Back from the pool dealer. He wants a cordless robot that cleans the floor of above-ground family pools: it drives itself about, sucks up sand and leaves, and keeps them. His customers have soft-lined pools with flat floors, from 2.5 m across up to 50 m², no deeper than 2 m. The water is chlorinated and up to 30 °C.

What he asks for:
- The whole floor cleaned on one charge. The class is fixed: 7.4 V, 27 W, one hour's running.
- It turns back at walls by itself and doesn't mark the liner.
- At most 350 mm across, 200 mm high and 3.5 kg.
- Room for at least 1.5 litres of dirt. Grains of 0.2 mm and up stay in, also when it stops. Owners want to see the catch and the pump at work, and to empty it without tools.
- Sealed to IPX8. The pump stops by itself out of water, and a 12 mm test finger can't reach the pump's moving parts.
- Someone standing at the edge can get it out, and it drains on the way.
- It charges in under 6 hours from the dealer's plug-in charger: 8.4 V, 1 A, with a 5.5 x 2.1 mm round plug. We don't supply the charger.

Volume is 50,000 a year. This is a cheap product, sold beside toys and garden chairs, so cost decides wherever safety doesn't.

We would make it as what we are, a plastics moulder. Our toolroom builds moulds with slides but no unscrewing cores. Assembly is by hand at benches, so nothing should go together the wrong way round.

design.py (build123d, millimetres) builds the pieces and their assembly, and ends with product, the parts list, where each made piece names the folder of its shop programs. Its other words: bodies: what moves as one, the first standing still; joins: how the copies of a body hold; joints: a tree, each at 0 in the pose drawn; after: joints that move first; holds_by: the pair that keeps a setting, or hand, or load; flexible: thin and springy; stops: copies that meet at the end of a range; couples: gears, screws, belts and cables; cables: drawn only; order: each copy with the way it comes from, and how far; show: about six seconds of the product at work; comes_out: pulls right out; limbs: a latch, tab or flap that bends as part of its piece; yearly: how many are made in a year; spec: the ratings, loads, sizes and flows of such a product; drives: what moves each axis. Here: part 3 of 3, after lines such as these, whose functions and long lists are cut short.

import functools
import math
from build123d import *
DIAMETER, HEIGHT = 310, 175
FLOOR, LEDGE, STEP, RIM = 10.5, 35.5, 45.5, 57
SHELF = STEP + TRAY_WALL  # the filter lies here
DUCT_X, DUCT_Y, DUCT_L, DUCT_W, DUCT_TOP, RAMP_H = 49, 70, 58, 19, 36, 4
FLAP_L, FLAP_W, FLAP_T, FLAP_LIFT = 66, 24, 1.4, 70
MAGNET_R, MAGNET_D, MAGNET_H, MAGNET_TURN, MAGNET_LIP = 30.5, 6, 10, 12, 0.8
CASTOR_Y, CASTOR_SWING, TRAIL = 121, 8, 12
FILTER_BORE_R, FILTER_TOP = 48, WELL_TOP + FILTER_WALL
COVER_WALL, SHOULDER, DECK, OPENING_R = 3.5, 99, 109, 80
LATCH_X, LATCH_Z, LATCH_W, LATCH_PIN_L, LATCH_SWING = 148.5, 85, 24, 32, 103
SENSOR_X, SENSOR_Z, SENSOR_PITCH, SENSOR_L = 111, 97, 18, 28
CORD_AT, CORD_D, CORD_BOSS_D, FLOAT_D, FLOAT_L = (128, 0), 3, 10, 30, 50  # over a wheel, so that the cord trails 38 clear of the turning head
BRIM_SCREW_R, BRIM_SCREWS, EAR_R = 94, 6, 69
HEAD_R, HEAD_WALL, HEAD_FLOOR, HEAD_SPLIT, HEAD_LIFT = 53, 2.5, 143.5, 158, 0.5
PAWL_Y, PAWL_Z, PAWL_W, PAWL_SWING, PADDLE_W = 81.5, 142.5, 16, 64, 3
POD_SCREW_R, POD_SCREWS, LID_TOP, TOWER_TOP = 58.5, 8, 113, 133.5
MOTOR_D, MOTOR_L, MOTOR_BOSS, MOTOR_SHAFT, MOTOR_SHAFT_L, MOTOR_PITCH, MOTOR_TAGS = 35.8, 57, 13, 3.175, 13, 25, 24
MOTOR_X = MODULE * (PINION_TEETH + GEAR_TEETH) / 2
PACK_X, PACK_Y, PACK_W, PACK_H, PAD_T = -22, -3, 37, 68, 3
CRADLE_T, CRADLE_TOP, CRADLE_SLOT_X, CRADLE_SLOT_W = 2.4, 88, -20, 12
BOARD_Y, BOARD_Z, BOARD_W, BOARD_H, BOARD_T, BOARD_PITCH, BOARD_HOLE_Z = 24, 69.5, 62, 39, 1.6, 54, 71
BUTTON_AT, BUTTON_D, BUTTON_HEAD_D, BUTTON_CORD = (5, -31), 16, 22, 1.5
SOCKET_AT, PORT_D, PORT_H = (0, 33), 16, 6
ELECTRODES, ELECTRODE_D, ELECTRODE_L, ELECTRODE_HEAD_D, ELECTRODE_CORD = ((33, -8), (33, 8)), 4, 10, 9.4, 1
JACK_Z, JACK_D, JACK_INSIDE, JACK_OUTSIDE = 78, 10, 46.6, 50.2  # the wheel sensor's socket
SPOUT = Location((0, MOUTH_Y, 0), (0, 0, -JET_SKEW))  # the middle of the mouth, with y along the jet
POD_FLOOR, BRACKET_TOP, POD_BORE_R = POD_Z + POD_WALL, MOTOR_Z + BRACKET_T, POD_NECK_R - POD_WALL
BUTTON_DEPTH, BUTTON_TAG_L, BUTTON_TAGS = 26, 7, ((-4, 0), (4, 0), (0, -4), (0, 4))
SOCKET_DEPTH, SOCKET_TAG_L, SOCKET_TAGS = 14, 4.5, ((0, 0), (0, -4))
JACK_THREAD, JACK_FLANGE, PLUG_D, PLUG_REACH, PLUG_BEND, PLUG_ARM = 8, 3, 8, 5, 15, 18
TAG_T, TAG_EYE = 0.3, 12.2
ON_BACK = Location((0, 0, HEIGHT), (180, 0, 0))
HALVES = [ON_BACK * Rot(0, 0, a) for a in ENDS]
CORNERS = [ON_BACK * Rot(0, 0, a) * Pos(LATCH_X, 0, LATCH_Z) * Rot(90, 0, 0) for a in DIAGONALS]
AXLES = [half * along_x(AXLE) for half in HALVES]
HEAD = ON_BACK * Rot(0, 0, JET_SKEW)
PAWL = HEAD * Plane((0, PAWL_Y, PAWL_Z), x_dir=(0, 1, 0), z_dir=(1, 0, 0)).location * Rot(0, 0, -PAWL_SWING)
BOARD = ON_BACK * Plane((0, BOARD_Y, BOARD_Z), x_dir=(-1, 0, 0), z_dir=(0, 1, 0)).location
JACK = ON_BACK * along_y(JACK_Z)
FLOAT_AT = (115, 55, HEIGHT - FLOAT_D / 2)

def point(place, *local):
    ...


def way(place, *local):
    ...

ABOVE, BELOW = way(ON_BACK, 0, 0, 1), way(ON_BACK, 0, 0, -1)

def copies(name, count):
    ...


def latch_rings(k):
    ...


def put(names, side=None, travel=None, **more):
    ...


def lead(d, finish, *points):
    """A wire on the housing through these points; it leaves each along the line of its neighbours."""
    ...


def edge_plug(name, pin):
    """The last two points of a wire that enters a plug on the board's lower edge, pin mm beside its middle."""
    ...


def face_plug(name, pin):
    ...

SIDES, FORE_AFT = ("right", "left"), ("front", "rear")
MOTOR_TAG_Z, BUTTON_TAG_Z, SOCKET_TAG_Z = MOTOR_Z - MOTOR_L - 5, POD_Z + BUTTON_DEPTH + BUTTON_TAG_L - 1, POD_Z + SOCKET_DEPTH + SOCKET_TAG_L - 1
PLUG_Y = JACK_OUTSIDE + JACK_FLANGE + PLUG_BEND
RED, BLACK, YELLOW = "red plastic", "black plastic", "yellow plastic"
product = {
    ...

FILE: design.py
    # Rail PACK: the battery, 7.4 V, 3.6 A (7.5 A fuse), on J1 with its thermistor.
    # Rail VBAT: PACK through Q2, which the latching button on J4 switches; off, it cuts pump and controller. It feeds the pump motor on J2, which Q1 switches and R1 measures.
    # Rail +5V: U1 from VBAT or CHARGE through D2, 20 mA, for the controller U2 and the button's lamp.
    # Rail CHARGE: the plug-in charger, 8.4 V, 1 A, from the socket to J3 and through Q3 and Q4 to PACK. U2 closes them only from 0 to 45 C and under 8.8 V, and keeps the pump off meanwhile;
    # it opens them for a moment each second, to see whether the charger is still there.
    # Inputs of U2: the thermistor, which also stops the pump at 55 C; the water electrodes on J5; the wheel sensor, through its plug and socket, on J6.
    # The leads of battery, button, both sockets and electrodes are 80 longer than drawn, to be plugged with the pod open
    "cables": [
        *[lead(d, finish, (CRADLE_SLOT_X - pin, PACK_Y + PACK_W / 2 - 1.5, 36), (CRADLE_SLOT_X - pin, PACK_Y + PACK_W / 2 + 4, 36), (CRADLE_SLOT_X + 1.3 - pin, BOARD_Y + 2.6, 39.5), *edge_plug("battery", pin))
          for d, finish, pin in ((1.8, RED, -4), (1.2, YELLOW, 0), (1.8, BLACK, 4))],
        lead(1.8, RED, (MOTOR_X, MOTOR_TAGS / 2, MOTOR_TAG_Z), (MOTOR_X, MOTOR_TAGS / 2 + 5, MOTOR_TAG_Z), (MOTOR_X + 0.5, BOARD_Y + 1, 39.5), *edge_plug("motor", -2)),
        lead(1.8, BLACK, (MOTOR_X, -MOTOR_TAGS / 2, MOTOR_TAG_Z), (MOTOR_X - 3, -7, 28), (MOTOR_X - 5, 8, 27.5), (MOTOR_X - 4, 20, 32), (MOTOR_X - 3.4, BOARD_Y + 2, 39.5), *edge_plug("motor", 2)),
        *[lead(1.2, finish, (SOCKET_AT[0] + x, SOCKET_AT[1] - y, SOCKET_TAG_Z), (SOCKET_AT[0] - 3.5 - pin / 2, SOCKET_AT[1] - 1.5 - y / 2, 41), *edge_plug("charge", pin))
          for finish, (x, y), pin in zip((RED, BLACK), SOCKET_TAGS, (1.25, -1.25))],
        *[lead(1, finish, (BUTTON_AT[0] + x, BUTTON_AT[1] - y, BUTTON_TAG_Z), (BUTTON_AT[0] + x + 2, BUTTON_AT[1] - y, 55), (BUTTON_AT[0] + x + 10, BUTTON_AT[1] - y, 57.5 - x / 2), (20 + pin / 2, -27 + pin, 49), (16 + pin / 2, -21, 35), (9 - pin / 2, -8, 28),
               (8 - pin / 2, 10, 28), (7 - pin / 2, 21, 35), *edge_plug("button", pin)) for finish, (x, y), pin in zip((YELLOW, BLACK, RED, BLACK), BUTTON_TAGS, (-3, -1, 1, 3))],
        *[lead(1, YELLOW, (x - TAG_EYE, y, POD_FLOOR + TAG_T), (x - TAG_EYE + pin, y + 3, POD_FLOOR + 3.5), (25 + pin, 19, 25.5), (16 + pin, 33, 35), (12 - pin, 39, 50), (10.3 - pin, 39.5, 58.5), *face_plug("water", pin))
          for (x, y), pin in zip(ELECTRODES, (1, -1))],
        lead(2.8, "white rubber", (SENSOR_X - 2, 2, 84), (SENSOR_X - 10, 10, 84), (87, 23, 82), (66, 41, 80), (46, 60, 79), (PLUG_ARM + 8, PLUG_Y, JACK_Z), (PLUG_ARM - 2, PLUG_Y, JACK_Z)),
        *[lead(1, finish, (-pin, JACK_OUTSIDE - JACK_THREAD + 1, JACK_Z), *face_plug("sensor", pin)) for finish, pin in ((YELLOW, -1), (BLACK, 1))],
        # The cord is knotted under the cover and behind its float, and is 3 m long; it is drawn short
        lead(CORD_D, "white plastic", (*CORD_AT, SHOULDER), (*CORD_AT, DECK + 3), (CORD_AT[0] - 2, CORD_AT[1] - 3, 140), (FLOAT_AT[0] + 3, 8, 157), *[(FLOAT_AT[0], FLOAT_AT[1] + y, FLOAT_AT[2]) for y in (-FLOAT_L / 2 - 4, FLOAT_L / 2)]),
    ],
    "order": [
        put("Cover-1"),
        *[step for k, corner in enumerate(CORNERS, 1) for step in (
            {"group": f"latch {k}", "steps": [put(f"Latch-{k}"), put(f"Latch pin-{k}", way(corner, 0, 0, 1), LATCH_PIN_L),
                                              *[put(ring, way(corner, 0, 0, side), 10) for ring, side in zip(latch_rings(k), (-1, 1))]]},
            put(f"@latch {k}", path=[way(corner, 0, 18, 0), way(corner, 20, 0, 0)]))],
        put(copies("Trim", 4), ABOVE, 20), put("Drain valve-1", ABOVE, 15),
        {"group": "drive", "steps": [
            put("Pod lid-1"), put("Lip seal-2", BELOW, 45), put("Lip seal-1", BELOW, 35), put("Wave washer-1", BELOW, 25),
            {"group": "motor", "steps": [
                put("Motor bracket-1"), put(["Lower bearing outer-1", "Lower bearing inner-1"], ABOVE, 10), put(["Motor-1", "Motor shaft-1"], BELOW, 40),
                put(copies("Motor screw", 2), ABOVE, 12), put("Pinion-1", ABOVE, 12), put("Battery pad-1", BELOW, 30),
                {"group": "shaft", "steps": [put("Pump shaft-1"), put("Gear wheel-1", BELOW, 16), put(["Upper bearing outer-1", "Upper bearing inner-1"], ABOVE, 65)]},
                put("@shaft", ABOVE, 15)]},  # an anvil bears the lower bearing's inner ring through the bracket
            put("@motor", BELOW, 80),  # a sleeve over the shaft's thread and flat leads it through the seals
            put(copies("Bracket screw", 4), BELOW, 30), put("Control board-1", way(BOARD, 0, 0, 1), 30), put(copies("Board screw", 2), way(BOARD, 0, 0, 1), 12)]},

        {"group": "pod", "steps": [
            put("Pod shell-1"), put("Button seal-1", BELOW, 10), put(["Button body-1", "Button-1"], BELOW, 45), put("Button nut-1", ABOVE, 80), put("Charging socket-1", BELOW, 30), put("Socket nut-1", ABOVE, 40, path=[way(ON_BACK, 0, 0, 20), way(ON_BACK, 0, -10, 0), way(ON_BACK, 0, 0, 60)]),
            put(copies("Electrode seal", 2), BELOW, 10), put(copies("Water electrode", 2), BELOW, 20), put(copies("Solder tag", 2), ABOVE, 80), put(copies("Electrode nut", 2), ABOVE, 80),
            put("Sensor socket-1", way(JACK, 0, 0, 1), 25), put("Sensor socket nut-1", path=[way(JACK, 0, 0, -8), way(ON_BACK, 0, 0, 30)]),
            put("Battery-1", ABOVE, 80), put("Pod seal-1", ABOVE, 8), put("@drive", ABOVE, 70), put(copies("Pod screw", POD_SCREWS), BELOW, 80), put("Port cap-1", BELOW, 8)]},
        {"group": "pump", "steps": [
            put("Dome-1"), put("Sliding ring-1", ABOVE, 8), put("Head bottom-1", ABOVE, 10), put("Head bush-1", ABOVE, 22), put("Retainer-1", ABOVE, 25), put(copies("Retainer screw", 3), BELOW, 50),
            put("@pod", BELOW, 75), put(copies("Ear screw", 4), BELOW, 25), put("Impeller shim-1", ABOVE, 30), put("Impeller-1", ABOVE, 30), put("Impeller washer-1", ABOVE, 12), put("Impeller nut-1", ABOVE, 12),
            put("Head top-1", ABOVE, 20), put(copies("Head screw", 4), ABOVE, 25),
            {"group": "pawl", "steps": [put("Pawl-1"), put("Pawl weight-1", way(PAWL, 0, 0, 1), 20)]}, put("@pawl", way(HEAD, 0, 1, 0), 25), put("Pawl pin-1", way(PAWL, 0, 0, 1), 25)]},
        put("@pump", ABOVE, 105), put(copies("Dome screw", BRIM_SCREWS), BELOW, 60), put("Wheel sensor-1", BELOW, 50), put(copies("Sensor screw", 2), BELOW, 50),
        put("Sensor plug-1", path=[way(JACK, 0, 0, 8), way(ON_BACK, 0, 0, -70)]), put("Cord float-1", way(ON_BACK, 0, 1, 0), 130),
        {"group": "tray", "steps": [
            put("Tray-1"), put(copies("Weight", 4), ABOVE, 50), put(copies("Pocket cap", 4), ABOVE, 25), put(copies("Inlet flap", 2), ABOVE, 30), put(copies("Scraper strip", 8), BELOW, 20), put(copies("Steering peg", 2), BELOW, 35),
            *[step for k, axle in enumerate(AXLES, 1) for out, inward in [(way(axle, 0, 0, 1), way(axle, 0, 0, -1))] for step in (
                put(f"Stub axle-{k}", path=[way(axle, 0, 0, -32), way(ON_BACK, 0, 0, 60)]),
                {"group": f"wheel {k}", "steps": [put(f"Wheel hub-{k}"), put(f"Tyre-{k}", in_place="poured"), put(f"Wheel magnet-{k}", inward, MAGNET_H + 7)]},  # the tyre is moulded over the hub
                put(f"@wheel {k}", out, 40), put(f"Axle sleeve-{k}", out, 40), put(f"Axle screw-{k}", out, 25), put(f"Wheel cap-{k}", out, 14),
                {"group": f"castor {k}", "steps": [put(f"Castor fork-{k}"), put(f"Roller-{k}", BELOW, 25), put(f"Roller pin-{k}", out, 28)]},
                put(f"@castor {k}", BELOW, 40), put(f"Friction ring-{k}", ABOVE, 20), put(f"Pivot washer-{k}", ABOVE, 20), put(f"Pivot screw-{k}", ABOVE, 25))],
            {"group": "filter", "steps": [put("Filter mesh-1"), put("Filter frame-1", BELOW, 20)]},  # the frame is moulded onto the mesh
            put("@filter", ABOVE, 50)]},
        put("@tray", BELOW, 90),
    ],
    "show": [
        {"move": {"front castor": CASTOR_SWING, "rear castor": -CASTOR_SWING}, "seconds": 0.3},
        {"move": {"front castor": 4, "rear castor": 0, "button": 2.5}, "seconds": 0.3},
        {"move": {"button": 0, "impeller": 720, "front flap": FLAP_LIFT, "rear flap": FLAP_LIFT, "right wheel": 270, "left wheel": -270, "front roller": 840, "rear roller": -840}, "seconds": 1.4, "steady": True},
        {"move": {"pawl": PAWL_SWING, "front flap": 0, "rear flap": 0}, "seconds": 0.3},
        {"move": {"impeller": 810, "jet head": 30}, "seconds": 0.4},
        {"move": {"impeller": 1170, "jet head": 180, "pawl": 0, "front flap": FLAP_LIFT, "rear flap": FLAP_LIFT}, "seconds": 0.7},
        {"move": {"impeller": 1800, "right wheel": 0, "left wheel": 0, "front roller": 0, "rear roller": 0}, "seconds": 1.3, "steady": True},
        {"move": {"front flap": 0, "rear flap": 0, **{f"latch {k}": LATCH_SWING for k in range(1, 5)}}, "seconds": 0.5},
        {"move": {"tray": 90}, "seconds": 1},
    ],
    "spec": {
        "size": [DIAMETER, DIAMETER, HEIGHT], "grams": 3020, "volts": 7.4, "watts": 27, "ip": 68, "run_hours": 1,  # rated IPX8, with no figure for dust
        "flows": [  # from each slot to the filter's mesh, and from the mesh through the pump to the jet
            *[{"of": "water", "bar": 0.05, "in": point(half, DUCT_X, DUCT_Y, FLOOR + 8), "out": point(half, 72, 20, SHELF), "open": {f"{end} flap": FLAP_LIFT}, "bore": 8} for half, end in zip(HALVES, FORE_AFT)],
            {"of": "water", "bar": 0.05, "in": point(ON_BACK, 72, 20, FILTER_TOP + 10), "out": point(HEAD * SPOUT, 0, -4, HEAD_SPLIT - 7), "bore": 8}],
    },
}
